**Hand-over after the customer visit: indoor guide robot**

The customer is a start-up that guides visitors through museums, airports and shopping centres. A visitor picks a destination on the robot and walks behind it, reading the route on the way. Their first robots must be with real visitors next season, and they expect to change sensors and software often. After that they want 20 a year. The public sees it close up, so it must look finished. It is a premium product, but there is no money for large tools.

What they need:

- It turns on the spot in a 700 mm aisle, and is no taller than 1,350 mm so that people see over it.
- Two people lift it into a van: 55 kg at most.
- It runs at 1 m/s, for 8 hours on a charge. One person changes the battery on site.
- It climbs 5 degree ramps and crosses 10 mm door sills driving forward. A knock of 600 N on one drive wheel does no harm.
- At full speed it stops by itself before a downward stair, on a freshly mopped floor too (friction 0.3).
- A wheelchair user can work it: the whole touch area lies between 700 and 1,200 mm above the floor.
- With its brakes on it should stand a visitor's push of 100 N at 1,100 mm height.
- It has an emergency stop that takes a 250 N blow and that no single fault defeats.
- When it is dead, one person can still roll it away.

Their software is tied to two depth cameras (99 x 20 x 23 mm, two M3 threads 45 mm apart), one forward colour camera on the centre line and a 170 x 170 mm computer board.

We build it ourselves. We are a small machine builder with two assemblers; injection moulds are out of reach.

The designer's answer:

## What the aisle and the visitors ask for

The hard requirements pull against each other: a small turning circle, a tall body, and people who push it. I budget 45 kg, but work grip and ramps at 50 kg (490 N), in case the build runs heavy. Tipping I work at 45 kg (441 N), since a lighter robot goes over sooner.

On a 5 degree ramp, starting at 0.5 m/s², the drive needs 490 × sin 5° + 50 × 0.5 = 68 N. The other cases are 600 N up on one tyre and 250 N down on the stop button.

## Main choices

| Question | Taken | Weighed against it | Why the other loses |
|---|---|---|---|
| Wheels | Two drive wheels on the middle axle, four castors | Axle 150 mm behind the middle, one castor ahead | The same 540 mm base would swing its corners through 880 mm |
| Drive wheels | Sprung | Rigid | With six wheels on an uneven floor, rigid drive wheels can hang clear |
| Motor | Direct-drive hub motor | Geared motor beside the wheel | Gears add noise, and drag when a dead robot is pushed |
| Stop button | Upright on the mast | Level, in the back of the body | A level 250 N blow up there makes about 290 Nm; 59 Nm tips the robot forward |
| Depth cameras | Upright, side by side | Lying, side by side | 198 mm wide, against a front pane of 188 mm |
| Body | Formed sheet halves | Injection moulded, or laid up in glass fibre | The first needs moulds we can't pay for, the second too much handwork |

The base is 540 x 540 mm with 125 mm corners, and its corners reach 317 mm from the centre. The battery, 130 x 280 x 115 mm, lies over the axle. The base plate is 6 mm steel, so that weight sits low.

## Wheels that keep their grip

**Torque.** 68 N over two tyres of 82.5 mm radius is 2.8 Nm each, before rolling losses. The motors give 4 Nm rated and 12 Nm peak. Speed is 116 rpm at 1 m/s. Each 5 Nm brake holds 61 N at the tyre; the ramp pulls with 43 N in all.

**Suspension.** Each wheel hangs on a 210 mm arm pivoted 72 mm above the floor, so thrust lifts or presses the frame by only 72/210, a third of itself. The spring gives 1.95 N/mm × 35 mm = 68 N; with the drive's own weight each tyre carries about 110 N. More would unload the castors. Travel is 10 mm up and down, ended by rubber buffers.

**The 600 N knock.** The axle sees 600 N × 60 mm = 36 Nm at the clamp: 55 MPa on its flatted, bored section. The spring tower, a 3 mm S355 bridge, sees about 10 Nm at its screw hole (600 N × 107 mm / 4 = 16 Nm, less the 6 Nm that its stiff legs hold): 10,000 / 47 mm³ = 213 MPa. It is the most stressed of these pieces.

**Castors.** The 75 mm twin wheels sweep 63.6 mm. The front pair clears the skirt's corners by about 10 mm, so it can't move much further out.

## Seeing the stair in time

From 1 m/s the delays take 130 mm. At friction 0.3 the tyres would brake with 0.3 × 220 = 66 N, but braking takes about a tenth of their load off; 60 N gives 420 mm. That makes 550 mm. Two laser range finders in the head look down at 45 degrees and meet the floor 1,000 mm ahead of the front castors.

Eight distance sensors in the skirt and six in the rear of the band look for feet and low obstacles. Four more look straight down at the base plate's corners. They guard turns and reversing, which run at no more than 0.25 m/s.

## A mast that takes changes

Two 20 x 40 mm slotted profiles, 1,020 mm long, carry computer, cameras and screen. The customer will move things, and a slot takes a new bracket without new holes. Dowels set the heights of head and screen, so that both return to their places after service.

The 11.6 inch touch screen faces the follower, leaning 12 degrees. Its image lies from 800 to 1,050 mm above the floor.

## Stopping it, and moving it when dead

The stop button has two contacts, one in each channel of a safety relay. The relay drops the motor driver's safe torque off, the brakes and two contactors in series. The computer stays on.

Behind the left hatch a knob pulls both brake levers by Bowden cables. Two cables of 30 N on an 11 mm crank ask 0.66 Nm; I count on 0.9 Nm with friction. The same crank opens both stop channels.

## Making twenty a year

| Pieces | Material | Process, and what it asks of the shape |
|---|---|---|
| Front and rear shell | ABS, 3 mm | Thermoformed; taper, with openings routed afterwards |
| Base band, service cover, skirt | ABS, 3 mm | Cut flat, bent hot; one thickness, but for bevelled edges |
| Front and rear panel | Polycarbonate, 2 mm | Pressure formed, routed |
| Hatches, top cap, stop well, blocks, seats, clips, release crank and knob | PA12 | Powder printed; no tools |
| Base plate; floor pan | S235, 6 mm; DC01, 3 mm | Laser cut, powder coated |
| Deck, head and screen brackets | Aluminium 5052 | Laser cut, bent where needed |
| Battery carrier, hatch and cover brackets | Steel DC01 | Laser cut, bent, zinc plated |
| Spring towers, mast cap and angles | Steel S355 | Laser cut, bent where needed |
| Arms, pivot blocks, axle clamps | Aluminium 6061 | Milled |
| Hubs, hub covers; axles | Aluminium 6061; 42CrMo4 | Turned; axle seats ground |
| Uprights | Aluminium 6063 | Sawn profile |

Formed walls vary, so the shells' screws pass wide holes or slots, with about 2 mm of play up and down.

Bought: motors, brakes, encoders, bearings, tyres, castors, battery, motor driver, computer, safety relay, contactors, screens and sensors.

## Leads, building and service

Three motor leads and the encoder lead leave through the axle's 10 mm bore, hang in a loop for the arm's swing and end in a keyed plug under the base plate. Leads climb the mast in two printed combs.

1. Build each wheel on its axle, and clamp it in its arm.
2. Fit springs and drives to the base plate from below, then the castors.
3. Add battery carrier, deck and electrics, then mast and floor pan, then computer, head and screen.
4. Bring band and skirt up from below.
5. Lower the shells into the band, and screw on the stop well.
6. Slide in the battery from the rear, and close the service cover.

Once its drive is lowered out, a tyre comes off outward with its motor shut. The battery needs two screws for the cover and two for its bar.

## Check against the brief

- **Turning in 700 mm:** met, 633 mm; the contact strip that it still needs may add 33 mm all round at most.
- **Height:** met, 1,200 of 1,350 mm.
- **Mass:** not shown against 55 kg. The 45 kg is a budget, of which base plate, drives and battery take about 27 kg; the rest has to be summed, with strip and feet, and the robot weighed. It also needs lifting grips, which aren't drawn yet.
- **1 m/s:** met by the motors' 116 rpm.
- **8 hours:** not shown. 25.6 V × 30 Ah / 85 W = 9.0 h for a new pack at the estimated mean draw, but 7.2 h once it is down to 80 %. The draw has to be measured, and the pack sized for its age.
- **Ramp:** met for torque. The arms press the tyres down by a third of the thrust, so starting at 0.5 m/s² needs friction of 68 / (220 + 23) = 0.28, and the controller's usual 1 m/s² needs 93 / (220 + 32) = 0.37. On a wet ramp only the gentler start holds, with little in hand, so the controller must be held to it there.
- **Sills:** to be tested at speed. From rest the front castors ask about 120 N to climb 10 mm, and at a friction of 0.3 the tyres grip 74 N: a run-up or larger castors must be worked out. Reversing over one is harder, since thrust then takes load off the tyres.
- **600 N knock:** met, 213 of 355 MPa in the tower.
- **Stair:** to be tested; 550 mm needed, 1,000 mm seen.
- **Touch area:** met, 800 to 1,050 mm, within 700 to 1,200 mm.
- **100 N push: missed.** After driving forward the front wheels trail to 133 mm ahead of the axle: 441 × 133 / 1,100 = 53 N. The rear castors already lift at about 221 × 133 / 1,100 = 27 N. Sideways it goes over at about 67 N. I traded this for the small base; staff must know it. That doesn't keep it off a visitor: before release it needs feet on every side that come down once it stands braked, and lift before it rolls, also when dead. They must reach 100 × 1,100 / 441 = 249 mm from the middle, of the base's 270 mm; that is close, so the push must then be tested. What drives them, how they lift without power, and their room between castors and skirt have to be worked out.
- **Emergency stop:** open for the blow. The 250 N acts 82 mm behind the axle, inside the castors, so it doesn't tip the robot. The 3 mm S355 plate under the button sees at most 250 N × 50 mm / 4 on 20.5 mm³ = 152 of 355 MPa. But the mast cap's 3 mm tail carries the blow 62 mm behind the uprights, 15.5 Nm; its stress there has to be worked out. Single faults are to be tested.
- **Rolling it dead, battery change:** to be tested.
- **Customer's hardware:** met; both depth cameras, the colour camera on the centre line and the 170 x 170 mm board have their places and holes.
- **Next season, twenty a year, finish:** open; dates and assembly hours have to be planned, and a painted sample judged.
- **Cost:** not costed. No piece needs an injection mould.

Two more weak spots: there is no bumper, so contact is avoided only by sensors; and some small plugs are alike: their leads are labelled at both ends, but nothing else prevents a swap, so each must get a key of its own. Someone the sensors miss is struck at up to 1 m/s, so safe contact is missed: before release it needs a contact strip round the base that opens both stop channels. After a touch, relays and brakes still take 75 mm and the tyres 230 mm at a friction of 0.6, 305 mm in all, and the aisle leaves the strip 33 mm. It ends the push, then, but hardly softens the blow. Its section, its way across the service cover, its wiring into both channels and a harmless speed close to people have to be worked out. How hard the robot still hits has to be tested, and the strip widens the turning circle. The model doesn't have this strip yet, nor the feet that the 100 N push asks for.

design.py (build123d, millimetres) builds the pieces and their assembly, and ends with product, the parts list, where each made piece names the folder of its shop programs. Part 1 of 4:

FILE: design.py
"""It looks toward -y."""

import functools
import math

from build123d import *


# ---- Base band, skirt and hatches
HEIGHT = 1200
BASE_HALF, BASE_CROWN, BASE_CORNER = 270, 1100, 125
BASE_PLAN = (BASE_HALF, BASE_HALF, BASE_CROWN, BASE_CROWN, BASE_CORNER)
CLEARANCE = 30
BAND_WALL, BEVEL_DEEP, BEVEL_HIGH = 3, 2.1, 10
SEAM_GAP = 0.8
# Edges of the band, seen along a diagonal of the base: corners (from front to side, height), and their radius
SEAM_LINE = ([(-210, 263), (-150, 263), (-12, 268), (68, 309), (150, 316), (210, 316)], 180)
ARCH_LINE = ([(-210, 65), (-22, 65), (105, CLEARANCE), (210, CLEARANCE)], 300)
COVER_HALF, COVER_GAP = 100, 0.8  # service cover at the rear
HATCH_W, HATCH_H, HATCH_R, HATCH_Z, HATCH_GAP = 100, 64, 5, 245, 0.5  # one in each side
NAIL_NOTCH = (20, 6)  # half of it cuts the hatch's lower edge
SKIRT_WALL, SKIRT_TOP, SKIRT_END, BOND = 3, 76, 80, 0.1
EYE_Z, EYE_W, EYE_H, EYE_GAP = 37.5, 10, 5, 0.3
EYE_SPOTS = (49, 138, 225, 303)  # along the skirt from its middle, to each side
REAR_EYE_Z, REAR_EYE_SPOTS = 46, (115, 250, 330)  # along the band from the middle of the rear, to each side
# These sensors look for feet and low obstacles; each lies in the pocket of a seat that dips it
EYE_TILT, EYE_SEAT, EYE_BODY, EYE_NOSE, EYE_PLAY = 10, 2.3, (20, 12, 4), (6.4, 3.4, 4.9), 0.2
SEAT_W, SEAT_SPAN, SEAT_T, SEAT_BLOCK, SEAT_LUG = 24, (-6.8, 30), (2, 5.2), 16, 2.4
# Their lead rises in the seats' grooves and runs in clips on the wall, where the castors' wheels sweep 17 less than at their axles
RIM_LEAD_D, RIM_LEAD_Z, RIM_LEAD_X, RIM_LEAD_OFF, LEAD_CLIP, LEAD_CLIP_PITCH = 2, 70, 5, 3.2, (10, 8), 50

# ---- Shells: height, half width, half depth, crown of the side, crown of the front, corner
SHELL_ROWS = (
    (240, 277, 268, 1900, 1150, 137),
    (490, 241, 249, 1000, 1010, 114),
    (740, 198, 224, 490, 830, 98),
    (990, 148, 195, 335, 610, 88),
    (1240, 90, 166, 900, 360, 72),
)
SHELL_DRAFT, SHELL_FOOT, LAP_GAP = 1.2, 250, 0.8  # the foot laps inside the band
HATCH_LAND = 5  # the foot is notched behind each hatch, so that fingers pass over the release knob; this much stays to back the hatch
FOOT_NOTCH = (HATCH_W - 2 * HATCH_LAND, HATCH_H - 2 * HATCH_LAND, HATCH_R)
SHELL_TILT, SHELL_LIFT = 1, 70  # a shell is tipped outward and lifted out of the band with the robot standing
SHELL_WALL, RIM_FILL = 3, 1
PANEL_HALF, PANEL_T, PANEL_GAP, RIM_ANGLE = 94, 2, 0.5, 24  # smoked pane: the front display shines through it
TOP_R, TOP_ANGLE, BROW_R = 170, 28, 80
# Flat of each panel: lean, length, and its lower end (length of the taper, side crown, end crown, corner)
FRONT = (18, 250, (150, 900, 400, 38))
REAR = (12, 400, (100, 900, 400, 38))

# ---- Face: places on the flat are measured down from the brow
MOUTH_S, MOUTH_W, MOUTH_H, MOUTH_CROWN, MOUTH_R, MOUTH_BLEND = 177, 103, 116, 420, 15, 4
INSERT_GAP, LENS_HOLE = 0.4, 14  # round the top cap, and round the camera lens's nose of 9
DEPTH_X, DEPTH_Y, DEPTH_Z, DEPTH_TOE, DEPTH_GAP = 16.7, -148, 969.5, 20, 1.5
DEPTH_WINDOW, DEPTH_FLOOR, DRAWN = (14, 88), (52, 93), 0.85  # forming thins the floors of recess and scoop to this share
DEPTH_BODY, DEPTH_HOLES, DEPTH_SPACER = (20, 99, 23), 45, 40  # RealSense D415, two M3 holes
CAMERA_Z, CAMERA_Y, SCOOP_W, SCOOP_H = 1149.5, -104, 36, 16
CAP_W, CAP_FROM, CAP_TO, CAP_R = 66, 20, 58, 5
DISPLAY_S, DISPLAY_SIZE = 56, (121, 76, 6)  # 5 inch, its outline
# Two laser range finders look down through the smoked pane, which passes infrared; its slant throws their own reflection aside
# They meet the floor at 45 degrees, outboard of the tyres and 1,000 ahead of the front castors, where a step down of 150 reads 210 longer
# A stop from 1 m/s takes 130 of delay (three readings 30, watchdog 25, relays 25, brake 50) and, with 110 N on each tyre,
# 230, 320 or 420 at a friction of 0.6, 0.4 or 0.3: 550 on a mopped floor
RANGER_X, RANGER_S, RANGER_DIP, RANGER_TOE, RANGER_GAP = 72, 150, 45, 10, 42
RANGER_BODY, RANGER_HOLES, RANGER_FOOT, RANGER_WINDOW = (42, 15, 16), 36, 2, (176, 45)  # TFmini-S, two holes for M2
HOLDER_Z, HOLDER_SCREWS, HOLDER_PEGS, HOLDER_ROOT, HOLDER_PAD = 1028, 136, 80, (24, 24), 8
# The holder's right peg stands in a round hole and its left one in a slot; its screws pass holes of ISO 273 coarse
PEG_PLAY, PEG_SLOT, HOLDER_CLEAR = 0.2, 6, 4.8
# 11.6 inch open frame, 32 deep: the glass has a border of 12 round the image of 144 x 256
SCREEN_S, SCREEN_GLASS, SCREEN_BODY = 206, (168, 280), (178, 290, 24)
SCREEN_PLAY = (1.2, 2.5)  # round the glass, across and along: the shell is formed, and grows more than the mast
BUTTON_S, BUTTON_X, BUTTON_HOLE, REAR_SCREW_X = 26, 15, 16.2, 45  # reset and power button over the screen, between the rear shell's two screws
SLOT_PLAY = 2  # to each side in the slots that take the covers' screws
# The stop button stands upright on the mast, in a well behind the ridge: a blow on it goes down between the castors and tips nothing
STOP_Y, STOP_HOLE, STOP_SCREWS, STOP_SPACER, STOP_PLATE = 82, 22.3, 50, 30, (76, 36, 3)
WELL, WELL_WALL, WELL_FLOOR, WELL_GAP = (81, 46, 8), 2, 3, 1.5
VENT_Z, VENT_PITCH, VENT_COUNT, VENT_SIZE = 570, 14, 6, (130, 7)

# ---- Chassis: floor pan, base plate and deck
PAN_Z, PAN_T, PAN_SPINE, PAN_WING = 32, 3, (172, 460), (274, 190)
INLET_SLOT, INLET_PITCH, INLET_COUNT = (110, 7), 18, 7  # air inlet in the floor pan
PLATE_Z, PLATE_T, PLATE_INSET = 100, 6, 8
DECK_Z, DECK_T, DECK_INSET = 275, 3, 14
PLATE_TOP, DECK_TOP, PAN_TOP = PLATE_Z + PLATE_T, DECK_Z + DECK_T, PAN_Z + PAN_T
POST_D, POST_X, POST_Y = 16, 170, 108
SPACER_SPOTS = [(sx * x, y) for sx in (1, -1) for x, y in ((22, -170), (88, -38), (78, 185))]
# A second guard looks straight down at each corner, 75 ahead of the front castors and 50 behind the rear ones as they trail
# It stops turns on the spot, backing and creeping: from 0.25 m/s within 50, at a friction of 0.3
FLOOR_EYES, FLOOR_WINDOW = [(-208, 208), (-208, -208), (208, -208), (208, 208)], (12, 7)
# Lead clips keep their line off the drive wheels: on the base plate outboard of each wheel, and under the deck on its way to the controller
FLANK_CLIP_X, FLANK_CLIP_Y, FEED_CLIP_X, FEED_CLIP_Y = 249, (115, 38), -120, (110, 40, -60)
BLOCK_W, BLOCK_H, BLOCK_DEEP, BLOCK_HOLE = 30, 22, 28, 18
FOOT_W, FOOT_Y = 40, 244
BUSHING_D = 20
DRIVE_SOCKETS, DRIVE_SOCKET_D, DRIVE_SOCKET_HOLES, PLUG_Z = [(87, 70), (-87, 70)], 20, 32, 66
PLATE_BUSHINGS = [(-236, -135)]
DECK_BUSHINGS = DRIVE_SOCKETS + [(-125, -125), (100, -160), (-100, -160), (185, 0)]
COVER_DROP, COVER_SCREW_Y, COVER_SCREW_X = 37, 238, 10
COVER_SCREWS_Z = (PLATE_Z - COVER_DROP, DECK_Z - COVER_DROP)
PORT_X, PORT_Z, PORT_W, PORT_HOLE, PORT_SCREWS, MAGNET_Y = 240, 229, 98, 24, 19, 42
XLR_Y, XLR_FLANGE, XLR_HOLES = 18, (26, 31), (19, 24)  # XLR chassis socket, D size
AL, STEEL, CARRIER_T, TOWER_T, ANGLE_T = 3, 2, 1.5, 3, 3  # sheet thicknesses
BEND_R = {1.5: 1.5, 2: 2, 3: 4}  # inside radius by thickness
EDGE_BREAK = 0.4  # on floor pan and swing arms, which a hand meets under the skirt

# ---- Castors: twin wheels of 75; the rear pair stands as far back as it can swivel inside the band
FRONT_CASTOR, REAR_CASTOR = (175, -158), (155, 183)
CASTOR_TRAIL, CASTOR_D, CASTOR_TWIN, CASTOR_TREAD = 25, 75, 21, 12
CASTOR_PLATE, CASTOR_HOLES = 60, 46

# ---- Hub motors: places along the axle count outward from the middle of the tyre
TRACK, TYRE_D, TYRE_W, RIM_D, LIP_D, TYRE_BORE = 400, 165, 45, 140, 146, 137
AXLE_Z = TYRE_D / 2
AXLE_D, AXLE_FLATS, AXLE_BORE, AXLE_END, AXLE_SHOULDER = 20, 17, 10, -92, -60
INNER_BEARING, INNER_AT = (20, 42, 12, 27), -26  # 6004 2RS C3: bore, outside, width, inner ring
OUTER_BEARING, OUTER_AT = (15, 32, 9, 20.4), 15  # 6002 2RS C3
FLANGE_D, FLANGE_AT, FLANGE_T, STATOR_PILOT, STATOR_PCD = 44, -11, 5, 22, 35
LEAD_SLOT, LEAD_SLOT_AT = (9.5, 13), 7.2
ROTOR_D, ROTOR_BORE, ROTOR_SPAN, STATOR_D, STATOR_SPAN = 120, 108, (-10, 12), 106.6, (-9, 11)
RING_D = 80
HUB_FROM, HUB_TO, HUB_BOSS, HUB_PCD, HUB_SCREWS = -20, 24, 28, 130, 6
COVER_T, COVER_FROM, COVER_BOSS, DRIVE_PIN_R = 5, -30, 70, 28
TYRE_RING_BORE = 118
BRAKE_D, BRAKE_HOLES = 82, 64
LEVER_PIVOT, LEVER_LONG, LEVER_AT, LEVER_SWING, HORN_X = (-18, 44), 36, -41, 20, 22  # the brake's hand release
LEAD_IN = 0.5

# ---- Brake release: a knob behind the left hatch turns a crank, whose pin draws both Bowden cables; places count outward from the bracket's face
# From 75 to 195 degrees off the line of the cables the pin draws 12.5, the brake levers' stroke; two cables of 30 N ask 0.9 Nm at the knob, with friction
# The brakes' springs hold the crank on a stop at each end, released 15 degrees past dead centre
RELEASE_Y, RELEASE_Z, RELEASE_TURN = -16, 236, 120
CRANK_R, CRANK_START, CRANK_REACH, CRANK_PIN, CRANK_GROOVE = 11, 75, 55, 10, (8, 2.5)
RELEASE_SHAFT, RELEASE_FLATS, RELEASE_PLAY, RELEASE_LIFT, RELEASE_T, RELEASE_SCREWS = 12, 9, 0.3, 16, 3, [(-24, 16), (-24, -16)]
CAM_R, CAM_LIFT, CAM_T, STOP_PEG_R, STOP_PEG_D, STOP_PEG_AT = 17.6, 1.6, 12, 13, 5, 150  # the cam's flat lets both switches shut, in the first 19 degrees only
KNOB_WING, KNOB_HUB, KNOB_HIGH, KNOB_SOCKET, KNOB_SCREW = (36, 8), 20, 18, 9, (3.5, 13)
SWITCH_BODY, SWITCH_HOLES, SWITCH_PLUNGER, SWITCH_TRAVEL = (20, 10, 6.4), 9.5, (3, 2.5), 2.2  # V4 size
WIRE_D, SHEATH_D, SHEATH_BEND, WIRE_LEVELS, ADJUSTER = 1.5, 4, 30, (-36, -46), (20, 8, 6)  # adjuster: thread, head, depth of the sheath's seat

# ---- Suspension
# The arm is long and its pivot low, so that thrust jacks the frame by a third of itself only; the wheel moves 10 up and down
# The tyres carry 220 N of 490, and the castors stay down to 35 Nm forward and 43 Nm backward: a rated start asks 31, a braked stop in reverse 38
PIVOT_Y, PIVOT_Z, PIVOT_D, SWING = -210, 72, 10, 2.7
ARM_LOW, ARM_HIGH, ARM_BOSS, ARM_END, ARM_BUSH = 60, 90.5, (40, 98), (110, 140), 14
SPRING_X = sum(ARM_END) / 2
BUSH_LONG, BUSH_FLANGE = 15, (20, 0.9)
EAR_T, EAR_W, EAR_LOW, EAR_ROOF, EAR_SCREWS = 12, 36, 59, 94, 22
CLAMP_LONG, CLAMP_T, CLAMP_SCREWS, SPIGOT_D, SPIGOT_H = 60, 12, 44, 22, 6
SPRING_D, SPRING_WIRE, SPRING_COILS, SPRING_FITTED, SPRING_FREE = 28, 2.2, 7, 60, 95  # 1.9 N/mm, 68 N as it stands: 110 N on each tyre
BUFFER_D, BUFFER_H, TRAVEL = 15, 15, 10
TOWER_W, TOWER_HALF, TOWER_FOOT, TOWER_SCREWS = 36, 52, 86, (18, 148)
CLAMP_Z = AXLE_Z + AXLE_FLATS / 2
SPRING_Z = CLAMP_Z + CLAMP_T
TOWER_Z = SPRING_Z + SPRING_FITTED + 3
SEAT_Z = SPRING_Z + SPIGOT_H + TRAVEL + BUFFER_H

# ---- Battery: it lies over the axle
BATTERY, BATTERY_BAR_Z, CARRIER_HIGH, CARRIER_PLAY = (130, 280, 115), 148, 62, 0.5
BATTERY_Y, BATTERY_BACK = -BATTERY[1] / 2, BATTERY[1] / 2
CARRIER_BACK, CARRIER_FLARE, TONGUE_W, RAMP_LONG, RAMP_ANGLE, LIP_LONG, LIP_ANGLE = 106, 8, 90, 16, 15, 20, 10
CARRIER_STUDS = [(x, y) for x in (-35, 35) for y in (-105, 80)]
SOCKET_Y, SOCKET_Z, SOCKET_SCREWS, BAR_SCREWS, HANDLE_HOLES = BATTERY_Y - 7, 145, 64, 174, 100

# ---- Mast of 20 x 40 slot 6 profile
MAST_X, MAST_W, MAST_DEEP, MAST_LONG = 80, 20, 40, 1020
MAST_TOP = PLATE_TOP + MAST_LONG
ANGLE_LEG, ANGLE_HOLE = 26, 16
TRAY_Z, TRAY_SIZE, TRAY_SCREWS = 450, (190, 230), 206
ITX_HOLES = [(-78.7, 74.8), (78.7, 52), (-78.7, -80.1), (78.7, -80.1)]  # Mini-ITX
ITX_HOLE, ITX_THREAD, ITX_SCREW, ITX_STANDOFF, ITX_LIFT = 3.96, 3.5, 8, 7.1, 9.5  # Mini-ITX holes and their 6-32 screws, on standoffs that leave a land of 1.5 all round
BAR_LEVELS, BAR_H, SEAM_BLOCK, SEAM_WASHER = (600, 945), 30, (26, 30), (14, 2)
HEAD_SCREWS_Z, SCREEN_SCREWS_Z, VESA = (990, 1095), (815, 900), 75
DOWEL_D, DOWEL_LONG, HEAD_DOWEL_Z, SCREEN_DOWEL_Z = 4, 24, 1042, 857  # dowels across the uprights set the height of head and screen
CAMERA_HOLES, ANTENNA_X, SPEAKER_HOLES = 28, 42, 76
# Leads that climb the mast in the cable combs: place across, and diameter
FRONT_LEADS = {
    "left antenna": (-62, 2), "left depth": (-45, 4), "display": (-28, 3.5), "camera": (-10, 3.5),
    "screen": (10, 4), "speaker": (28, 2.5), "right depth": (45, 4), "right antenna": (62, 2),
}
REAR_LEADS = {"left ranger": (-60, 2.5), "right ranger": (-50, 2.5), "screen": (-30, 4), "power": (-5, 2.5), "stop": (25, 4), "reset": (55, 2.5)}
COMB_LEVELS, COMB_T, COMB_EAR, COMB_LIP, REAR_LEAD_Y, ITX_PORT_Z = (610, 740), 5, 14, 6, -8, 10

# ---- Electrics on the deck
BOARD_T, BOARD_LIFT = 1.6, 10
POWER_AT, POWER_SIZE = (0, -165), (140, 120)
CONTROL_AT, CONTROL_SIZE = (-160, -30), (90, 120)
POWER_PLUGS = {
    "supply": (52, 49), "computer": (30, 49), "relay": (7, 51), "first contactor": (60, 23), "screen": (-12, 51), "right fan": (-28, 51),
    "left fan": (-44, 51), "controller": (-56, 10), "second contactor": (60, 11), "precharge": (60, -1),
}
CONTROL_PLUGS = {
    "supply": (23, -52), "skirt": (-11, -52), "rear": (-26, -52), "charger": (3, -52), "floor": (-38, -18), "battery": (-38, 16), "guard": (-22, 52),
    "can": (24, 52), "usb": (38, -18), "imu": (38, -37), "left ranger": (38, 16), "right ranger": (38, 32),
}
DRIVER_AT, DRIVER_SIZE = (0, 155), (150, 97, 30)
CONTACTORS, FUSE_AT, CHARGE_FUSE_AT, DEVICE_HOLES, IMU_HOLES = [(150, -50), (150, 50)], (160, -170), (-160, -170), 60, 36
RELAY_AT, RELAY_SIZE, RELAY_HOLES = (-165, 62), (90, 22.5, 100), 104
FAN_SPOTS, FAN, FAN_HOLES, GUARD_T = [(135, 170), (-135, 170)], (60, 25), 50, 5
GRILLE, GRILLE_SLOT, GRILLE_PITCH = (36, 52, 56, 52, 36), 7, 10  # under each fan


# ================================================================ Shapes of the skin
def sin(a):
    return math.sin(math.radians(a))


def cos(a):
    return math.cos(math.radians(a))


def tan(a):
    return math.tan(math.radians(a))


def quarter(half_x, half_y, side, front, corner, draft=0.0):
    """A crowned quarter outline from the middle of the front to the middle of the side: three arcs (centre, radius, from, to)."""
    p, q = Vector(0, front - half_y), Vector(half_x - side * cos(draft), side * sin(draft))
    span, way = (q - p).length, (q - p).normalized()
    along = ((front - corner) ** 2 - (side - corner) ** 2 + span**2) / (2 * span)
    c = p + way * along + Vector(-way.Y, way.X) * math.sqrt((front - corner) ** 2 - along**2)
    first, second = (math.degrees(math.atan2(c.X - v.X, v.Y - c.Y)) for v in (p, q))
    return [(p, front, 0, first), (c, corner, first, second), (q, side, second, 90 - draft)]


def on_arc(centre, radius, angle):
    return centre + Vector(sin(angle), -cos(angle)) * radius


def crowned(plan, grow=0.0, sides=(1, -1)):
    """The arcs of a crowned outline round the origin; sides (1,) gives only the half toward -y."""
    (p, front, _, first), (c, corner, _, second), (q, side, _, _) = quarter(*plan)
    edges = []
    for sy in sides:
        arcs = [[on_arc(p, front + grow, a) for a in (-first, 0, first)]]
        for sx in (1, -1):
            for centre, radius, a, b in ((c, corner, first, second), (q, side, second, 90 if len(sides) == 1 else 180 - second))[: 2 if sy > 0 else 1]:
                arcs.append([Vector(sx * v.X, v.Y) for v in (on_arc(centre, radius + grow, t) for t in (a, (a + b) / 2, b))])
        edges += [Edge.make_three_point_arc(*(Vector(v.X, sy * v.Y) for v in arc)) for arc in arcs]
    return edges


def plan_face(inset=0.0, plan=BASE_PLAN):
    return Face(Wire(crowned(plan, -inset)))


def edge_line(line, lift=0.0):
    corners, radius = line
    with BuildLine() as path:
        FilletPolyline(*[(d, z + lift) for d, z in corners], radius=radius)
    return path.wire()


@functools.cache
def edge_points(lower):
    wire = edge_line(ARCH_LINE if lower else SEAM_LINE)
    return sorted((wire.position_at(k / 400) for k in range(401)), key=lambda v: v.X)


def edge_height(point, lower=False):
    """Height of the band's upper or lower edge at a place of the plan."""
    if lower and point.Y >= 0:
        return CLEARANCE
    d, points = (abs(point.X) - abs(point.Y)) * sin(45), edge_points(lower)
    a, b = next((a, b) for a, b in zip(points, points[1:]) if b.X >= d)
    return a.Y + (b.Y - a.Y) * (d - a.X) / (b.X - a.X)


QUARTER_RUN = sum(r * math.radians(b - a) for _, r, a, b in quarter(*BASE_PLAN))


def round_base(run, inset=0.0):
    """The place that lies so far along the band from the middle of the front, and the angle of its normal."""
    if run < 0:
        point, angle = round_base(-run, inset)
        return Vector(-point.X, point.Y), -angle
    turns, rest = divmod(run, QUARTER_RUN)
    for centre, radius, a, b in quarter(*BASE_PLAN):
        if rest <= radius * math.radians(b - a) + 1e-9:
            angle = a + math.degrees(rest / radius)
            return on_arc(centre, radius - inset, angle).rotate(Axis.Z, 90 * turns), angle + 90 * turns
        rest -= radius * math.radians(b - a)


def band_plane(run, z, inset=0.0):
    """A plane on the band: z points outward, y up."""
    point, angle = round_base(run, inset)
    return Plane(point + Vector(0, 0, z), x_dir=(cos(angle), sin(angle), 0), z_dir=(sin(angle), -cos(angle), 0))


def band_strip(start, end):
    """The band's wall between two places, with the bevels of both edges."""
    count, sections = max(round((end - start) / 11), 6), []
    for k in range(count + 1):
        run = start + (end - start) * k / count
        land = round_base(run, (BAND_WALL + BEVEL_DEEP) / 2)[0]
        top, bottom = edge_height(land), edge_height(land, True)
        corners = [(BAND_WALL, bottom), (BEVEL_DEEP, bottom), (0, bottom + BEVEL_HIGH), (0, top - BEVEL_HIGH), (BEVEL_DEEP, top), (BAND_WALL, top)]
        sections.append(Wire.make_polygon([round_base(run, inset)[0] + Vector(0, 0, z) for inset, z in corners]))
    return Solid.make_loft(sections)


def shell_section(z, plan):
    """One level of the shell, from behind the left seam round the front to behind the right one."""
    (p, front, _, first), (c, corner, _, second), (q, side, _, last) = quarter(*plan, SHELL_DRAFT)
    steps = [(p, front, first * k / 6) for k in range(6)] + [
        (c, corner, first + (second - first) * k / 8) for k in range(8)
    ] + [(q, side, second + (last - second) * k / 6) for k in range(8)]
    right = [on_arc(*step) + Vector(0, 0, z) for step in steps]
    points = [Vector(-v.X, v.Y, z) for v in right[:0:-1]] + right
    run = [0.0]
    for k in range(1, len(points)):
        run.append(run[-1] + (0.85 if 6 < abs(k - len(right) + 0.5) < 14 else 1.0))
    return Wire([Edge.make_spline(points, parameters=run), Edge.make_line(points[-1], points[0])])


@functools.cache
def shell_body(inset=0.0):
    """The tapered body, or the room that lies so far inside it."""
    sections = []
    for k, (z, half_x, half_y, side, front, corner) in enumerate(SHELL_ROWS):
        below, above = SHELL_ROWS[max(k - 1, 0)], SHELL_ROWS[min(k + 1, len(SHELL_ROWS) - 1)]
        dx, dy = (inset * math.hypot(1, (above[i] - below[i]) / (above[0] - below[0])) for i in (1, 2))
        sections.append(shell_section(z, (half_x - dx, half_y - dy, side - dx, front - dy, corner - inset)))
    return Solid.make_loft(sections)


TOP_CENTRE = Vector(0, 0, HEIGHT - TOP_R)
BROW_CENTRE = TOP_CENTRE + Vector(0, -sin(TOP_ANGLE), cos(TOP_ANGLE)) * (TOP_R - BROW_R)


def crown_plane(angle, depth=0.0):
    """A plane on the panel's curved top, so many degrees forward of the ridge: z points outward, y toward the ridge."""
    normal = Vector(0, -sin(angle), cos(angle))
    centre, radius = (TOP_CENTRE, TOP_R) if angle <= TOP_ANGLE else (BROW_CENTRE, BROW_R)
    return Plane(centre + normal * (radius - depth), x_dir=(1, 0, 0), z_dir=normal)


def flat_plane(side, down=0.0, depth=0.0):
    """A plane on the panel's flat, so far down from the brow."""
    brow = crown_plane(90 - side[0], depth)
    return Plane(brow.origin - brow.y_dir * down, x_dir=(1, 0, 0), z_dir=brow.z_dir)


def flat_outline(side, grow=0.0):
    """The panel's flat with its rounded lower end; the brow is at y = 0."""
    _, length, (taper, *radii) = side
    half, y = PANEL_HALF + grow, taper - length
    end = [Pos(0, y) * e for e in crowned((PANEL_HALF, taper, *radii), grow, (1,))]
    return Wire(end + Wire.make_polygon([(half, y), (half, 0), (-half, 0), (-half, y)], close=False).edges())


def over_crown(side, section, start=0.0):
    """A section (x, height over the panel's face) led from the ridge down to the brow."""
    solids = []
    for centre, a, b in ((TOP_CENTRE, start, TOP_ANGLE), (BROW_CENTRE, TOP_ANGLE, 90 - side[0])):
        face = Face(Wire.make_polygon([crown_plane(a).from_local_coords((x, 0, h)) for x, h in section]))
        solids.append(Solid.revolve(face, b - a, Axis(centre, (1, 0, 0))))
    return solids


@functools.cache
def panel_bed(side, inset=0.0):
    """What is taken from the body for the panel: its floor, and the bevel that rises all round it."""
    grow, depth, high = PANEL_GAP + inset * tan(RIM_ANGLE / 2), PANEL_T + BOND + inset, 120
    flare = high / tan(RIM_ANGLE)
    half = PANEL_HALF + grow
    funnel = Solid.make_loft(
        [flat_plane(side, 0, depth) * flat_outline(side, grow), flat_plane(side, 0, depth - high) * flat_outline(side, grow + flare)], ruled=True,
    )
    return funnel.fuse(*over_crown(side, [(-half, -depth), (half, -depth), (half + flare, high - depth), (-half - flare, high - depth)], -12))


def rim_fill(room):
    """The hot sheet doesn't fold sharp inside the rim: a small chamfer along that corner, which runs out at the panel's lower end."""
    wall = max(room.faces(), key=lambda f: f.area)
    rim = [e for e in wall.edges() if e.center().X > PANEL_HALF / 2 and e.center().Z > HEIGHT / 2 and e.center().Y < 4 and e.length < HEIGHT / 2]
    path = max(Wire.combine(rim, 1e-3), key=lambda w: w.length)
    points = [path.position_at(k / 30) for k in range(31)]
    points = [p for p in points[:: 1 if points[0].Z > points[-1].Z else -1] if p.X > PANEL_HALF - 12]
    sections = []
    for k, point in enumerate(points):
        along = (points[min(k + 1, len(points) - 1)] - points[max(k - 1, 0)]).normalized()
        out = wall.normal_at(point) + Vector(0, along.Z, -along.Y).normalized()
        plane = Plane(point, x_dir=(out - along * out.dot(along)).normalized(), z_dir=along)
        deep = min(RIM_FILL * (1 - 0.7 * k / len(points)), 0.3 * (len(points) - 2 - k))
        sections.append(plane * Wire.make_polygon([(-deep, -2.5), (1.5, -2.5), (1.5, 2.5), (-deep, 2.5)]))
    fill = Solid.make_loft(sections)
    return [fill, fill.mirror(Plane.YZ)]


@functools.cache
def shell_half(side, inset=0.0):
    """The solid form of one half of the body, with the panel's bed and the upright foot."""
    with BuildPart() as half:
        add(shell_body(inset))
        split(bisect_by=Plane.XZ.offset(-5 if inset else -4), keep=Keep.TOP)
        extrude(plan_face(BAND_WALL + LAP_GAP + inset), HEIGHT + 100, dir=(0, 0, 1), mode=Mode.INTERSECT)
        add(panel_bed(side, inset), mode=Mode.SUBTRACT)
        if inset:
            add(rim_fill(half.part), mode=Mode.SUBTRACT)
    return half.part


def through(plane, face, deep=20.0):
    """A cutter square to a plane, to both sides of it."""
    return Solid.extrude(plane.offset(-deep) * face, plane.z_dir * 2 * deep)


def rounded(w, h, r):
    with BuildSketch() as sketch:
        if 2 * r < min(w, h):
            RectangleRounded(w, h, r)
        elif w == h:
            Circle(r)
        else:
            SlotOverall(max(w, h), min(w, h), rotation=90 * (h > w))
    return sketch.sketch.face()


def front_windows():
    """Openings in the front shell as (x, z, width, height, corner), seen from the front."""
    lean = FRONT[0]
    z = lambda down: flat_plane(FRONT, down, PANEL_T + SHELL_WALL / 2).origin.Z
    return [
        (0, z(MOUTH_S), MOUTH_W + 8, (MOUTH_H + 10) * cos(lean), 12),
        (0, z(DISPLAY_S), DISPLAY_SIZE[0] + 4, (DISPLAY_SIZE[1] + 6) * cos(lean), 4),
        (0, CAMERA_Z - 1, SCOOP_W + 10, SCOOP_H + 11, 4),
        (0, z(RANGER_S) + 7, *RANGER_WINDOW, 6),
    ]


def rear_windows():
    lean = REAR[0]
    z = lambda down: flat_plane(REAR, down, PANEL_T + SHELL_WALL / 2).origin.Z
    return [
        (0, z(SCREEN_S), SCREEN_GLASS[0] + 6, (SCREEN_GLASS[1] + 9) * cos(lean), 4),
        (0, z(BUTTON_S), 2 * REAR_SCREW_X + 16, 30, 8),
        (0, HEIGHT - 29.5, WELL[0] + 17, 38, 10),
        *[(0, VENT_Z + VENT_PITCH * k, *VENT_SIZE, VENT_SIZE[1] / 2) for k in range(VENT_COUNT)],
    ]


def shell(side, windows):
    with BuildPart() as part:
        add(shell_half(side))
        add(shell_half(side, SHELL_WALL), mode=Mode.SUBTRACT)
        split(bisect_by=Plane.XY.offset(SHELL_FOOT), keep=Keep.TOP)
        split(bisect_by=Plane.XZ.offset(SEAM_GAP / 2), keep=Keep.TOP)
        with BuildSketch(Plane.XZ):
            for x, z, w, h, r in windows:
                add(Pos(x, z) * rounded(w, h, r))
        extrude(amount=BASE_HALF, mode=Mode.SUBTRACT)
        with BuildSketch(Plane.YZ), Locations((0, HATCH_Z)):
            RectangleRounded(*FOOT_NOTCH)
        extrude(amount=BASE_HALF, both=True, mode=Mode.SUBTRACT)
    return part.part


def make_front_shell():
    return shell(FRONT, front_windows())


def make_rear_shell():
    return shell(REAR, rear_windows())


def base_ring(outer, inner, low, high):
    with BuildPart() as ring:
        with BuildSketch(Plane.XY.offset(low)):
            add(plan_face(outer))
            add(plan_face(inner), mode=Mode.SUBTRACT)
        extrude(amount=high - low)
    return ring.part


BAND_END = 2 * QUARTER_RUN - COVER_HALF - COVER_GAP
CROWN_RUN = BASE_CROWN * math.radians(quarter(*BASE_PLAN)[0][3])
BAND_BREAKS = (CROWN_RUN, QUARTER_RUN - CROWN_RUN, QUARTER_RUN + CROWN_RUN, 2 * QUARTER_RUN - CROWN_RUN, BAND_END)
REAR_EYE_RUNS = [2 * QUARTER_RUN - run for run in REAR_EYE_SPOTS[::-1]] + [run - 2 * QUARTER_RUN for run in REAR_EYE_SPOTS]


def make_base_band():
    with BuildPart() as band:
        runs = [-run for run in BAND_BREAKS[::-1]] + list(BAND_BREAKS)
        add([band_strip(a, b) for a, b in zip(runs, runs[1:])])
        for run in (-QUARTER_RUN, QUARTER_RUN):
            add(through(band_plane(run, HATCH_Z), rounded(HATCH_W, HATCH_H, HATCH_R)), mode=Mode.SUBTRACT)
        for run in REAR_EYE_RUNS:
            add(through(band_plane(run, REAR_EYE_Z), rounded(EYE_W, EYE_H, EYE_H / 2), 6), mode=Mode.SUBTRACT)
    return band.part


def make_service_cover():
    with BuildPart() as cover:
        add(band_strip(2 * QUARTER_RUN - COVER_HALF, 2 * QUARTER_RUN + COVER_HALF))
        with Locations(*[band_plane(2 * QUARTER_RUN, z) for z in COVER_SCREWS_Z]):
            Hole(4.5 / 2, 10)
    return cover.part


SKIRT_INSET = BAND_WALL + BOND
EYES = [band_plane(way * run, EYE_Z, SKIRT_INSET) for run in EYE_SPOTS for way in (-1, 1)]


def make_skirt():
    end, angle = round_base(QUARTER_RUN - SKIRT_END)
    with BuildPart() as skirt:
        add(base_ring(SKIRT_INSET, SKIRT_INSET + SKIRT_WALL, CLEARANCE + 0.5, SKIRT_TOP))
        for sx in (1, -1):
            split(bisect_by=Plane((sx * end.X, end.Y, 0), z_dir=(sx * cos(angle), sin(angle), 0)), keep=Keep.BOTTOM)
        for eye in EYES:
            add(through(eye, rounded(EYE_W, EYE_H, EYE_H / 2), 6), mode=Mode.SUBTRACT)
    return skirt.part


EYE_ON_SEAT = Pos(0, (EYE_SEAT + SKIRT_WALL / 2) * tan(EYE_TILT), -EYE_SEAT) * Rot(EYE_TILT, 0, 0)


def lead_groove(plane, long):
    """The cutter for a groove that the rim sensors' lead snaps into, along the plane's z; its neck opens toward the plane's -y."""
    with BuildSketch() as section:
        Circle(RIM_LEAD_D / 2 + 0.1)
        Rectangle(0.8 * RIM_LEAD_D, SEAT_T[1], align=(Align.CENTER, Align.MAX))
    return Solid.extrude(plane * section.sketch.face(), plane.z_dir * long)


def sensor_seat(wall_r):
    """It lies on the hollow face of the skirt or the band; two lugs enter the window and place it, and a pocket holds the sensor. z points outward."""
    low, high = SEAT_SPAN
    with BuildPart() as seat:
        for deep, top in zip(SEAT_T, (high, SEAT_BLOCK)):
            with BuildSketch(Plane.XZ.offset(-top)):
                Rectangle(SEAT_W, deep, align=(Align.CENTER, Align.MAX))
                with Locations((0, -wall_r)):
                    Circle(wall_r, mode=Mode.INTERSECT)
            extrude(amount=top - low)
        extrude(Plane.XY.offset(-1) * rounded(EYE_W - EYE_GAP, EYE_H - EYE_GAP, EYE_H / 2), SEAT_LUG + 1, dir=(0, 0, 1))
        with Locations(EYE_ON_SEAT):
            Box(EYE_BODY[0] + 2 * EYE_PLAY, EYE_BODY[1] + 2 * EYE_PLAY, 2 * EYE_BODY[2], align=(Align.CENTER, Align.CENTER, Align.MAX), mode=Mode.SUBTRACT)
        Box(EYE_NOSE[0] + 2 * EYE_GAP, EYE_H + 1, 2 * SEAT_T[1], mode=Mode.SUBTRACT)
        for sx in (1, -1):
            add(lead_groove(Plane((sx * RIM_LEAD_X, high, -RIM_LEAD_OFF), x_dir=(1, 0, 0), z_dir=(0, -1, 0)), high - EYE_BODY[1] / 2), mode=Mode.SUBTRACT)
    return seat.part


def make_sensor_seat():
    return sensor_seat(BASE_CROWN - SKIRT_INSET - SKIRT_WALL)


def make_corner_seat():
    return sensor_seat(BASE_CORNER - SKIRT_INSET - SKIRT_WALL - BOND)


def make_lead_clip():
    """Bonded to the skirt, the band, the base plate or the deck; its back is curved to the band's corners. z points outward."""
    wall_r = BASE_CORNER - BAND_WALL
    with BuildPart() as clip:
        with BuildSketch(Plane.XZ):
            with Locations((0, -SEAT_T[1])):
                Rectangle(LEAD_CLIP[0], 2 * SEAT_T[1], align=(Align.CENTER, Align.MIN))
            with Locations((0, BOND / 2 - wall_r)):
                Circle(wall_r, mode=Mode.INTERSECT)
        extrude(amount=LEAD_CLIP[1] / 2, both=True)
        add(lead_groove(Plane((-LEAD_CLIP[0], 0, -RIM_LEAD_OFF), x_dir=(0, 1, 0), z_dir=(1, 0, 0)), 2 * LEAD_CLIP[0]), mode=Mode.SUBTRACT)
    return clip.part


def mouth(grow=0.0):
    return plan_face(-grow, (MOUTH_W / 2, MOUTH_H / 2, MOUTH_CROWN, MOUTH_CROWN, MOUTH_R))


CAP_ANGLE = math.degrees((CAP_FROM + CAP_TO) / 2 / TOP_R)
CAMERA_ANGLE = math.degrees(math.acos((CAMERA_Z - BROW_CENTRE.Z) / BROW_R))
WELL_Y = STOP_Y + (STOP_PLATE[1] - WELL[1]) / 2 + WELL_WALL + 0.5


def facing_front(y, z):
    return Plane((0, y, z), x_dir=(1, 0, 0), z_dir=(0, -1, 0))


def depth_plane(sx, behind=0.0):
    """The floor of the recess in front of one depth camera; the two cameras look across each other."""
    normal = Vector(-sx * sin(DEPTH_TOE), -cos(DEPTH_TOE), 0)
    return Plane(Vector(sx * DEPTH_X, DEPTH_Y, DEPTH_Z) - normal * behind, x_dir=(cos(DEPTH_TOE), -sx * sin(DEPTH_TOE), 0), z_dir=normal)


def recess_form(depth):
    """The funnel from the mouth down to the V-shaped floor, so far under the pane's face."""
    w, h = DEPTH_FLOOR[0] / 2 + 0.6 * depth, DEPTH_FLOOR[1] / 2 + DRAWN * depth
    floor_y = lambda x: DEPTH_Y + (DEPTH_X - x) * tan(DEPTH_TOE) + DRAWN * depth / cos(DEPTH_TOE)
    rim = flat_plane(FRONT, MOUTH_S, depth) * mouth(0.6 * depth)
    throat = facing_front(floor_y(w), DEPTH_Z) * plan_face(0, (w, h, 4000, 4000, 5 + depth))
    with BuildPart() as form:
        with BuildSketch(Plane.XY.offset(DEPTH_Z)):
            Polygon((-w, floor_y(w) - 5), (w, floor_y(w) - 5), (w, floor_y(w)), (0, floor_y(0)), (-w, floor_y(w)), align=None)
            fillet(vertices().sort_by(Axis.Y)[-1], 12 + 2 * depth)
        extrude(amount=h + 0.3, both=True)
        fillet([e for e in form.edges() if abs(e.center().Z - DEPTH_Z) > h and e.center().Y > floor_y(w)], 2 + DRAWN * depth)
        extrude(throat, 15, dir=(0, 1, 0), mode=Mode.INTERSECT)
        loft([rim, throat], ruled=True)
    return form.part


def scoop_form(depth):
    """The scoop round the camera's lens, so far under the pane's face."""
    floor = facing_front(CAMERA_Y - (1 - DRAWN) * depth, CAMERA_Z) * rounded(SCOOP_H, SCOOP_H - 1, 3)
    rim = crown_plane(CAMERA_ANGLE, -0.1) * rounded(SCOOP_W, SCOOP_H + 2.5, 3)
    with BuildPart() as form:
        loft([floor, rim], ruled=True)
        if depth:
            offset(amount=depth)
    return form.part


@functools.cache
def pane_form(side, depth, half, past):
    """All that lies so far under a pane's face, from the ridge to past its lower end; the front one has the recess and the scoop."""
    brow = 90 - side[0]
    crown = [tuple(crown_plane(angle, depth).origin)[1:] for angle in (0, TOP_ANGLE / 2, TOP_ANGLE, (TOP_ANGLE + brow) / 2, brow)]
    end = flat_plane(side, side[1] + past, depth).origin
    with BuildPart() as form:
        with BuildSketch(Plane.YZ):
            with BuildLine():
                ThreePointArc(*crown[:3])
                ThreePointArc(*crown[2:])
                Polyline(crown[-1], (end.Y, end.Z), (0, end.Z), crown[0])
            make_face()
        extrude(amount=half, both=True)
        if side == FRONT:
            add(recess_form(depth), mode=Mode.SUBTRACT)
            fillet(next(face for face in form.faces() if face.inner_wires()).inner_wires()[0].edges(), MOUTH_BLEND - depth)
            add(scoop_form(depth), mode=Mode.SUBTRACT)
    return form.part


def pane_holes(side):
    """Openings of a pane as (x, z, width, height, corner), seen from the front."""
    if side == FRONT:
        x = depth_plane(1, PANEL_T / 2).origin.X
        return [(0, CAMERA_Z, LENS_HOLE, LENS_HOLE, LENS_HOLE / 2), *[(sx * x, DEPTH_Z, *DEPTH_WINDOW, DEPTH_WINDOW[0] / 2) for sx in (1, -1)]]
    z = lambda down: flat_plane(REAR, down, PANEL_T / 2).origin.Z
    return [
        (0, z(SCREEN_S), SCREEN_GLASS[0] + 2 * SCREEN_PLAY[0], (SCREEN_GLASS[1] + 2 * SCREEN_PLAY[1]) * cos(REAR[0]), 4.5),
        *[(sx * BUTTON_X, z(BUTTON_S), BUTTON_HOLE, BUTTON_HOLE, BUTTON_HOLE / 2) for sx in (1, -1)],
        *[(sx * REAR_SCREW_X, z(BUTTON_S), 4.5, 4.5 + 2 * SLOT_PLAY, 4.5 / 2) for sx in (1, -1)],
    ]


def crown_window(side, grow=0.0):
    """The opening for the top cap or the stop well as (y, width, length, corner), seen from above."""
    if side == FRONT:
        return crown_plane(CAP_ANGLE).origin.Y, CAP_W + 2 * grow, (CAP_TO - CAP_FROM) * cos(CAP_ANGLE) + 2 * grow, CAP_R + grow
    return -WELL_Y, WELL[0] + 2 * (WELL_GAP + grow), WELL[1] + 2 * (WELL_GAP + grow), WELL[2] + WELL_GAP + grow


def crown_cutter(side, grow=0.0):
    y, *size = crown_window(side, grow)
    return through(Plane((0, y, HEIGHT)), rounded(*size), BROW_R)


def pane_end(side):
    """The arcs of the pane's lower end, seen from the front: it is cut level, and nowhere passes the flat's outline."""
    _, length, (taper, *radii) = side
    place = flat_plane(side, length - taper, PANEL_T)
    seen = lambda point: tuple(place.from_local_coords(point))[::2]
    return [Edge.make_three_point_arc(*(seen(arc.position_at(f)) for f in (0, 0.5, 1))) for arc in crowned((PANEL_HALF, taper, *radii), 0, (1,))]


def pane_outline(side):
    end = Wire(pane_end(side))
    a, b = end.position_at(0), end.position_at(1)
    return Face(Wire([*end.edges(), *Wire.make_polygon([a, (a.X, HEIGHT + 1), (b.X, HEIGHT + 1), b], close=False).edges()]))


def pane(side):
    with BuildPart() as part:
        add(pane_form(side, 0, PANEL_HALF + 1, 4))
        add(pane_form(side, PANEL_T, PANEL_HALF + 2, 6), mode=Mode.SUBTRACT)
        split(bisect_by=Plane.XZ.offset(SEAM_GAP / 2), keep=Keep.TOP)
        with BuildSketch(Plane.XZ):
            add(pane_outline(side))
            for x, z, w, h, r in pane_holes(side):
                add(Pos(x, z) * rounded(w, h, r), mode=Mode.SUBTRACT)
        extrude(amount=BASE_HALF, mode=Mode.INTERSECT)
        add(crown_cutter(side), mode=Mode.SUBTRACT)
    return part.part


def make_front_panel():
    return pane(FRONT)


def make_rear_panel():
    return pane(REAR)


def make_top_cap():
    with BuildPart() as cap:
        with BuildSketch(Plane(TOP_CENTRE, z_dir=(1, 0, 0))):
            Circle(TOP_R)
            Circle(TOP_R - PANEL_T, mode=Mode.SUBTRACT)
        extrude(amount=PANEL_HALF, both=True)
        add(crown_cutter(FRONT, -INSERT_GAP), mode=Mode.INTERSECT)
    return cap.part


def make_stop_well():
    """It fills the window behind the ridge and is the stop button's shelf; built facing the front like the rear shell."""
    w, long, r = WELL
    with BuildPart() as well:
        add(crown_cutter(REAR, -WELL_GAP))
        add(pane_form(REAR, 0, PANEL_HALF, 0), mode=Mode.INTERSECT)
        split(bisect_by=Plane.XY.offset(SHELF_Z), keep=Keep.TOP)
        with BuildSketch(Plane.XY.offset(SHELF_Z)), Locations((0, -WELL_Y - 10)):
            RectangleRounded(w - 2 * WELL_WALL, long + 20 - 2 * WELL_WALL, r - WELL_WALL)
        extrude(amount=HEIGHT - SHELF_Z, mode=Mode.SUBTRACT)
        with BuildSketch(Plane.XY.offset(SHELF_Z)), Locations((0, -WELL_Y)):
            RectangleRounded(w, long, r)
        extrude(amount=-STOP_BACK - 2)
        with BuildSketch(Plane.XY.offset(SHELF_Z - WELL_FLOOR)), Locations((0, -STOP_Y)):
            RectangleRounded(STOP_PLATE[0] + 0.6, STOP_PLATE[1] + 0.6, r)
        extrude(amount=-STOP_BACK, mode=Mode.SUBTRACT)
        add(pierce(Plane((0, -STOP_Y, SHELF_Z)), STOP_HOLES), mode=Mode.SUBTRACT)
    return well.part


def make_side_hatch():
    """It lies in the right side; two posts carry magnets to the steel bracket behind it."""
    with BuildPart() as hatch:
        add(through(band_plane(QUARTER_RUN, HATCH_Z), rounded(HATCH_W - 2 * HATCH_GAP, HATCH_H - 2 * HATCH_GAP, HATCH_R - HATCH_GAP), 8))
        add(base_ring(0, BAND_WALL - 0.4, HATCH_Z - HATCH_H, HATCH_Z + HATCH_H), mode=Mode.INTERSECT)
        add(through(band_plane(QUARTER_RUN, HATCH_Z - HATCH_H / 2), rounded(*NAIL_NOTCH, NAIL_NOTCH[1] / 2), 8), mode=Mode.SUBTRACT)
        posts = Plane.YZ.offset(PORT_X)
        with BuildSketch(posts), Locations((MAGNET_Y, PORT_Z), (-MAGNET_Y, PORT_Z)):
            Circle(5)
        extrude(amount=BASE_HALF - PORT_X - 2)
        with BuildSketch(posts), Locations((MAGNET_Y, PORT_Z), (-MAGNET_Y, PORT_Z)):
            Circle(6.2 / 2)
        extrude(amount=3, mode=Mode.SUBTRACT)
    return hatch.part


def make_cover_block():
    """Bonded in the band it takes a screw; bonded in a shell's foot it stands on the deck, over a peg. z points outward, and its top is at y = 0."""
    with BuildPart() as block:
        with BuildSketch(Plane.XZ):
            with Locations((0, -BLOCK_DEEP / 2)):
                RectangleRounded(BLOCK_W, BLOCK_DEEP + 2, 3)
            with Locations((0, BAND_WALL - BASE_CROWN)):
                Circle(BASE_CROWN - BAND_WALL, mode=Mode.INTERSECT)
        extrude(amount=BLOCK_H)
        for wide, deep in ((CLEAR[5], BLOCK_H), (10, BLOCK_H - 10)):
            with BuildSketch(Plane.XZ.offset(BLOCK_H)), Locations((0, -BLOCK_HOLE)):
                SlotCenterToCenter(2 * SLOT_PLAY, wide, rotation=90)
            extrude(amount=-deep, mode=Mode.SUBTRACT)
    return block.part

def make_foot_block():
    """Bonded in the middle of a shell, it stands on the deck's edge: on this third foot the shell stays upright with its screws out."""
    wall = lambda z: min(point.Y for point, _ in shell_body(SHELL_WALL).find_intersection_points(Axis((FOOT_W / 2, 0, z), (0, 1, 0)))) + BOND
    low, high = DECK_TOP, DECK_TOP + BLOCK_H
    with BuildPart() as block:
        with BuildSketch(Plane.YZ):
            Polygon((wall(low), low), (-FOOT_Y, low), (-FOOT_Y, low + 6), (wall(high) + 4, high), (wall(high), high), align=None)
        extrude(amount=FOOT_W / 2, both=True)
    return block.part


@functools.cache
def inner_half_width(z):
    """From the middle to the shell's inner face, at the seam."""
    return max(point.X for point, _ in shell_body(SHELL_WALL).find_intersection_points(Axis((0, 0, z), (1, 0, 0))))


def seam_screw_x(z):
    return round(inner_half_width(z)) - 16


def seam_block(z):
    """Bonded into the front shell; it laps the rear shell, and takes a screw from a cross bar."""
    wide, high = SEAM_BLOCK
    half = MAST_DEEP / 2
    with BuildPart() as block:
        for level in (z - high / 2, z + high / 2):
            x = inner_half_width(level) - BOND
            edge, inner = x - half * tan(SHELL_DRAFT + (1 if z < HEIGHT * 0.6 else 1.8)), inner_half_width(z) - wide
            with BuildSketch(Plane.XY.offset(level)):
                Polygon((inner, -half), (edge, -half), (x, 0), (edge, half), (inner, half), align=None)
        loft(ruled=True)
        with Locations(*[Plane((seam_screw_x(z), sy * half, z), z_dir=(0, sy, 0)) for sy in (1, -1)]):
            Hole(5 / 2, 10)
    return block.part


def make_lower_seam_block():
    return seam_block(BAR_LEVELS[0])


def make_upper_seam_block():
    return seam_block(BAR_LEVELS[1])


# ================================================================ Features that many pieces share
PITCH = {2: 0.4, 2.5: 0.45, 3: 0.5, ITX_THREAD: 0.794, 4: 0.7, 5: 0.8, 6: 1.0}
CLEAR = {2: 2.4, 3: 3.4, 4: 4.5, 5: 5.5, 6: 6.6}
CLINCH_HOLE, STANDOFF_HOLE = {3: 4.2, 4: 5.4, 5: 6.4}, {3: 4.2, 4: 7.1}
UP, DOWN, AHEAD, BACK, RIGHT, LEFT = (0, 0, 1), (0, 0, -1), (0, -1, 0), (0, 1, 0), (1, 0, 0), (-1, 0, 0)
SIDES = (1, -1)


def at(x, y, z, way=UP):
    """A place whose z axis points the given way."""
    return Location(Plane((x, y, z), z_dir=way, x_dir=BACK if way[0] else RIGHT))


def grid(w, h, centre=(0, 0)):
    return [(centre[0] + sx * w / 2, centre[1] + sy * h / 2) for sx in SIDES for sy in SIDES]


def pair(w, centre=(0, 0)):
    return [(centre[0] + sx * w / 2, centre[1]) for sx in SIDES]


def circle(d, count, start=0):
    return [(d / 2 * cos(start + 360 * k / count), d / 2 * sin(start + 360 * k / count)) for k in range(count)]


def sized(spots, d):
    return [(x, y, d) for x, y in spots]


def discs(holes):
    """Faces for holes given as (x, y, diameter)."""
    return [Pos(x, y) * Face(Wire.make_circle(d / 2)) for x, y, d in holes]


def tap_hole(d, deep):
    """A blind thread below z = 0, with its drill three pitches deeper."""
    return Solid.make_cylinder(d / 2, deep, Plane((0, 0, -deep))).fuse(
        Solid.make_cylinder((d - PITCH[d]) / 2, deep + 3 * PITCH[d], Plane((0, 0, -deep - 3 * PITCH[d])))
    )


def chamfered(points):
    """A lathe profile from (diameter, z) corners; a third number chamfers that corner."""
    plain, out = [Vector(p[0] / 2, p[1]) for p in points], []
    for k, p in enumerate(points):
        near = (plain[k - 1], plain[(k + 1) % len(plain)])
        out += [plain[k] + (v - plain[k]).normalized() * p[2] for v in near] if len(p) > 2 else [plain[k]]
    return [(v.X, v.Y) for v in out]


def turned(points):
    with BuildPart() as part:
        with BuildSketch(Plane.XZ):
            Polygon(*chamfered(points), align=None)
        revolve(axis=Axis.Z)
    return part.part


def bent(points, t):
    """The section of a bent sheet along its middle line."""
    points = [Vector(*p) for p in points]
    lefts = [(b - a).normalized().rotate(Axis.Z, 90) for a, b in zip(points, points[1:])]
    mitres = [(a + b) / (1 + a.dot(b)) * (t / 2) for a, b in zip(lefts[:1] + lefts, lefts + lefts[-1:])]
    face = Face(Wire.make_polygon([p - m for p, m in zip(points, mitres)] + [p + m for p, m in zip(points, mitres)][::-1]))
    for k in range(1, len(points) - 1):
        inward = mitres[k] * math.copysign(1, lefts[k - 1].cross(lefts[k]).Z)
        for corner, radius in ((points[k] + inward, BEND_R[t]), (points[k] - inward, BEND_R[t] + t)):
            face = face.fillet_2d(radius, [face.vertices().sort_by_distance(corner)[0]])
    return face


def pierce(plane, holes, deep=4.0):
    return [through(plane, disc, deep) for disc in discs(holes)]


# ================================================================ Chassis
BAND_BLOCKS = [band_plane(way * run, PLATE_Z, BAND_WALL + BOND) for way in SIDES for run in (90, QUARTER_RUN - 60, QUARTER_RUN + 60, 2 * QUARTER_RUN - 125)]
SHELL_BLOCKS = [band_plane(way * (QUARTER_RUN + half * 105), DECK_TOP + BLOCK_H, BAND_WALL + LAP_GAP + SHELL_WALL + 2 * BOND) for half in (-1, 1) for way in SIDES]
block_holes = lambda planes: [tuple(plane.from_local_coords((0, 0, -BLOCK_HOLE)))[:2] for plane in planes]
CASTORS = [(sx * x, y) for x, y in (FRONT_CASTOR, REAR_CASTOR) for sx in SIDES]
CASTOR_SCREWS = [spot for centre in CASTORS for spot in grid(CASTOR_HOLES, CASTOR_HOLES, centre)]
POSTS = grid(2 * POST_X, 2 * POST_Y)
PIVOT_X, PIVOT_SPAN = sum(ARM_BOSS) / 2, ARM_BOSS[1] - ARM_BOSS[0] + 2
PIVOT_SCREWS = [spot for sx in SIDES for spot in grid(PIVOT_SPAN + EAR_T, EAR_SCREWS, (sx * PIVOT_X, PIVOT_Y))]
TOWER_SPOTS = [spot for sx in SIDES for spot in grid(*TOWER_SCREWS, (sx * SPRING_X, 0))]
MAST_CORES = grid(2 * MAST_X, MAST_DEEP / 2)
ANGLE_SPOTS = grid(2 * MAST_X, MAST_DEEP + 2 * ANGLE_HOLE)
COVER_BRACKET_SPOTS = pair(2 * COVER_SCREW_X, (0, COVER_SCREW_Y))
PORT_BRACKET_SPOTS = grid(2 * (PORT_X - 21), 70)
POWER_HOLES = grid(POWER_SIZE[0] - 10, POWER_SIZE[1] - 10) + [(-5, 39)]
CONTROL_HOLES = grid(CONTROL_SIZE[0] - 10, CONTROL_SIZE[1] - 10) + pair(CONTROL_SIZE[0] - 10)
BOARD_SPOTS = [(c[0] + x, c[1] + y) for c, holes in ((POWER_AT, POWER_HOLES), (CONTROL_AT, CONTROL_HOLES)) for x, y in holes]
DRIVER_HOLES = grid(DRIVER_SIZE[0] - 10, DRIVER_SIZE[1] - 27)
DEVICE_SPOTS = [(DRIVER_AT[0] + x, DRIVER_AT[1] + y) for x, y in DRIVER_HOLES] + [
    spot for centre in (*CONTACTORS, FUSE_AT, CHARGE_FUSE_AT) for spot in pair(DEVICE_HOLES, centre)
] + pair(RELAY_HOLES, RELAY_AT)
DRIVE_SOCKET_SCREWS = [(x, y + sy * DRIVE_SOCKET_HOLES / 2) for x, y in DRIVE_SOCKETS for sy in SIDES]
FAN_SCREWS = [spot for centre in FAN_SPOTS for spot in grid(FAN_HOLES, FAN_HOLES, centre)]
PLATE_TAPS = sized(CASTOR_SCREWS + TOWER_SPOTS + block_holes(BAND_BLOCKS), 5) + sized(COVER_BRACKET_SPOTS + DRIVE_SOCKET_SCREWS, 4)


def make_base_plate():
    with BuildPart() as plate:
        with BuildSketch() as outline:
            add(plan_face(PLATE_INSET))
            with Locations(*pair(TRACK)):
                RectangleRounded(66, TYRE_D + 15, 10, mode=Mode.SUBTRACT)
            with Locations(*pair(2 * ARM_END[1])):
                RectangleRounded(72, 2 * TOWER_HALF - 8, 6, mode=Mode.SUBTRACT)
            fillet([v for v in outline.vertices() if abs(abs(v.X) - TRACK / 2 + 33) < 0.01 and abs(v.Y) < TOWER_HALF], 5)
            holes = sized(POSTS + PIVOT_SCREWS, CLEAR[6]) + sized(SPACER_SPOTS + MAST_CORES, CLEAR[5]) + sized(CARRIER_STUDS, 5)
            add(discs(holes + PLATE_TAPS + sized(PLATE_BUSHINGS, BUSHING_D) + sized(DRIVE_SOCKETS, DRIVE_SOCKET_D + 0.5)), mode=Mode.SUBTRACT)
            with Locations(*FLOOR_EYES):
                SlotOverall(*FLOOR_WINDOW, mode=Mode.SUBTRACT)
            with Locations((0, CARRIER_BACK + 5 + RAMP_LONG / 2)):
                RectangleRounded(TONGUE_W + 6, RAMP_LONG + 6, 3, mode=Mode.SUBTRACT)  # for the battery's ramp
        extrude(amount=PLATE_T)
    return plate.part


def make_floor_pan():
    with BuildPart() as pan:
        with BuildSketch() as outline:
            Rectangle(*PAN_SPINE)
            Rectangle(*PAN_WING)
            fillet(outline.vertices(), 12)
            add(discs(sized(SPACER_SPOTS, CLEAR[5]) + sized(pair(2 * SPRING_X), CLEAR[4])), mode=Mode.SUBTRACT)
            with GridLocations(0, INLET_PITCH, 1, INLET_COUNT):
                SlotOverall(*INLET_SLOT, mode=Mode.SUBTRACT)
        extrude(amount=PAN_T)
        under, top = pan.faces().filter_by(Plane.XY).sort_by(Axis.Z)
        slots = under.inner_wires().sort_by(SortBy.LENGTH)[-INLET_COUNT:]
        chamfer([edge for wire in (top.outer_wire(), under.outer_wire(), *slots) for edge in wire.edges()], EDGE_BREAK)
    return pan.part


def make_deck():
    with BuildPart() as deck:
        with BuildSketch():
            add(plan_face(DECK_INSET))
            with Locations(*pair(2 * MAST_X)):
                RectangleRounded(MAST_W + 1, MAST_DEEP + 1, 1, mode=Mode.SUBTRACT)
            holes = sized(POSTS, CLEAR[6]) + sized(
                DEVICE_SPOTS + FAN_SCREWS + COVER_BRACKET_SPOTS + PORT_BRACKET_SPOTS, CLINCH_HOLE[4],
            ) + sized(BOARD_SPOTS, STANDOFF_HOLE[3])
            holes += sized(ANGLE_SPOTS + block_holes(SHELL_BLOCKS), CLINCH_HOLE[5]) + sized(DECK_BUSHINGS, BUSHING_D)
            add(discs(holes + sized(pair(IMU_HOLES), CLINCH_HOLE[3])), mode=Mode.SUBTRACT)
            for k, long in enumerate(GRILLE, -2):
                with Locations(*[(x, y + k * GRILLE_PITCH) for x, y in FAN_SPOTS]):
                    SlotOverall(long, GRILLE_SLOT, mode=Mode.SUBTRACT)
        extrude(amount=DECK_T)
    return deck.part


POST_LONG, POST_THREAD = DECK_Z - PLATE_TOP, 16
POST_PROFILE = [(0, 0), (POST_D, 0, LEAD_IN), (POST_D, POST_LONG, LEAD_IN), (0, POST_LONG)]


def make_deck_post():
    with BuildPart() as post:
        add(turned(POST_PROFILE))
        with Locations(at(0, 0, 0, DOWN), at(0, 0, POST_LONG)):
            add(tap_hole(6, POST_THREAD), mode=Mode.SUBTRACT)
    return post.part
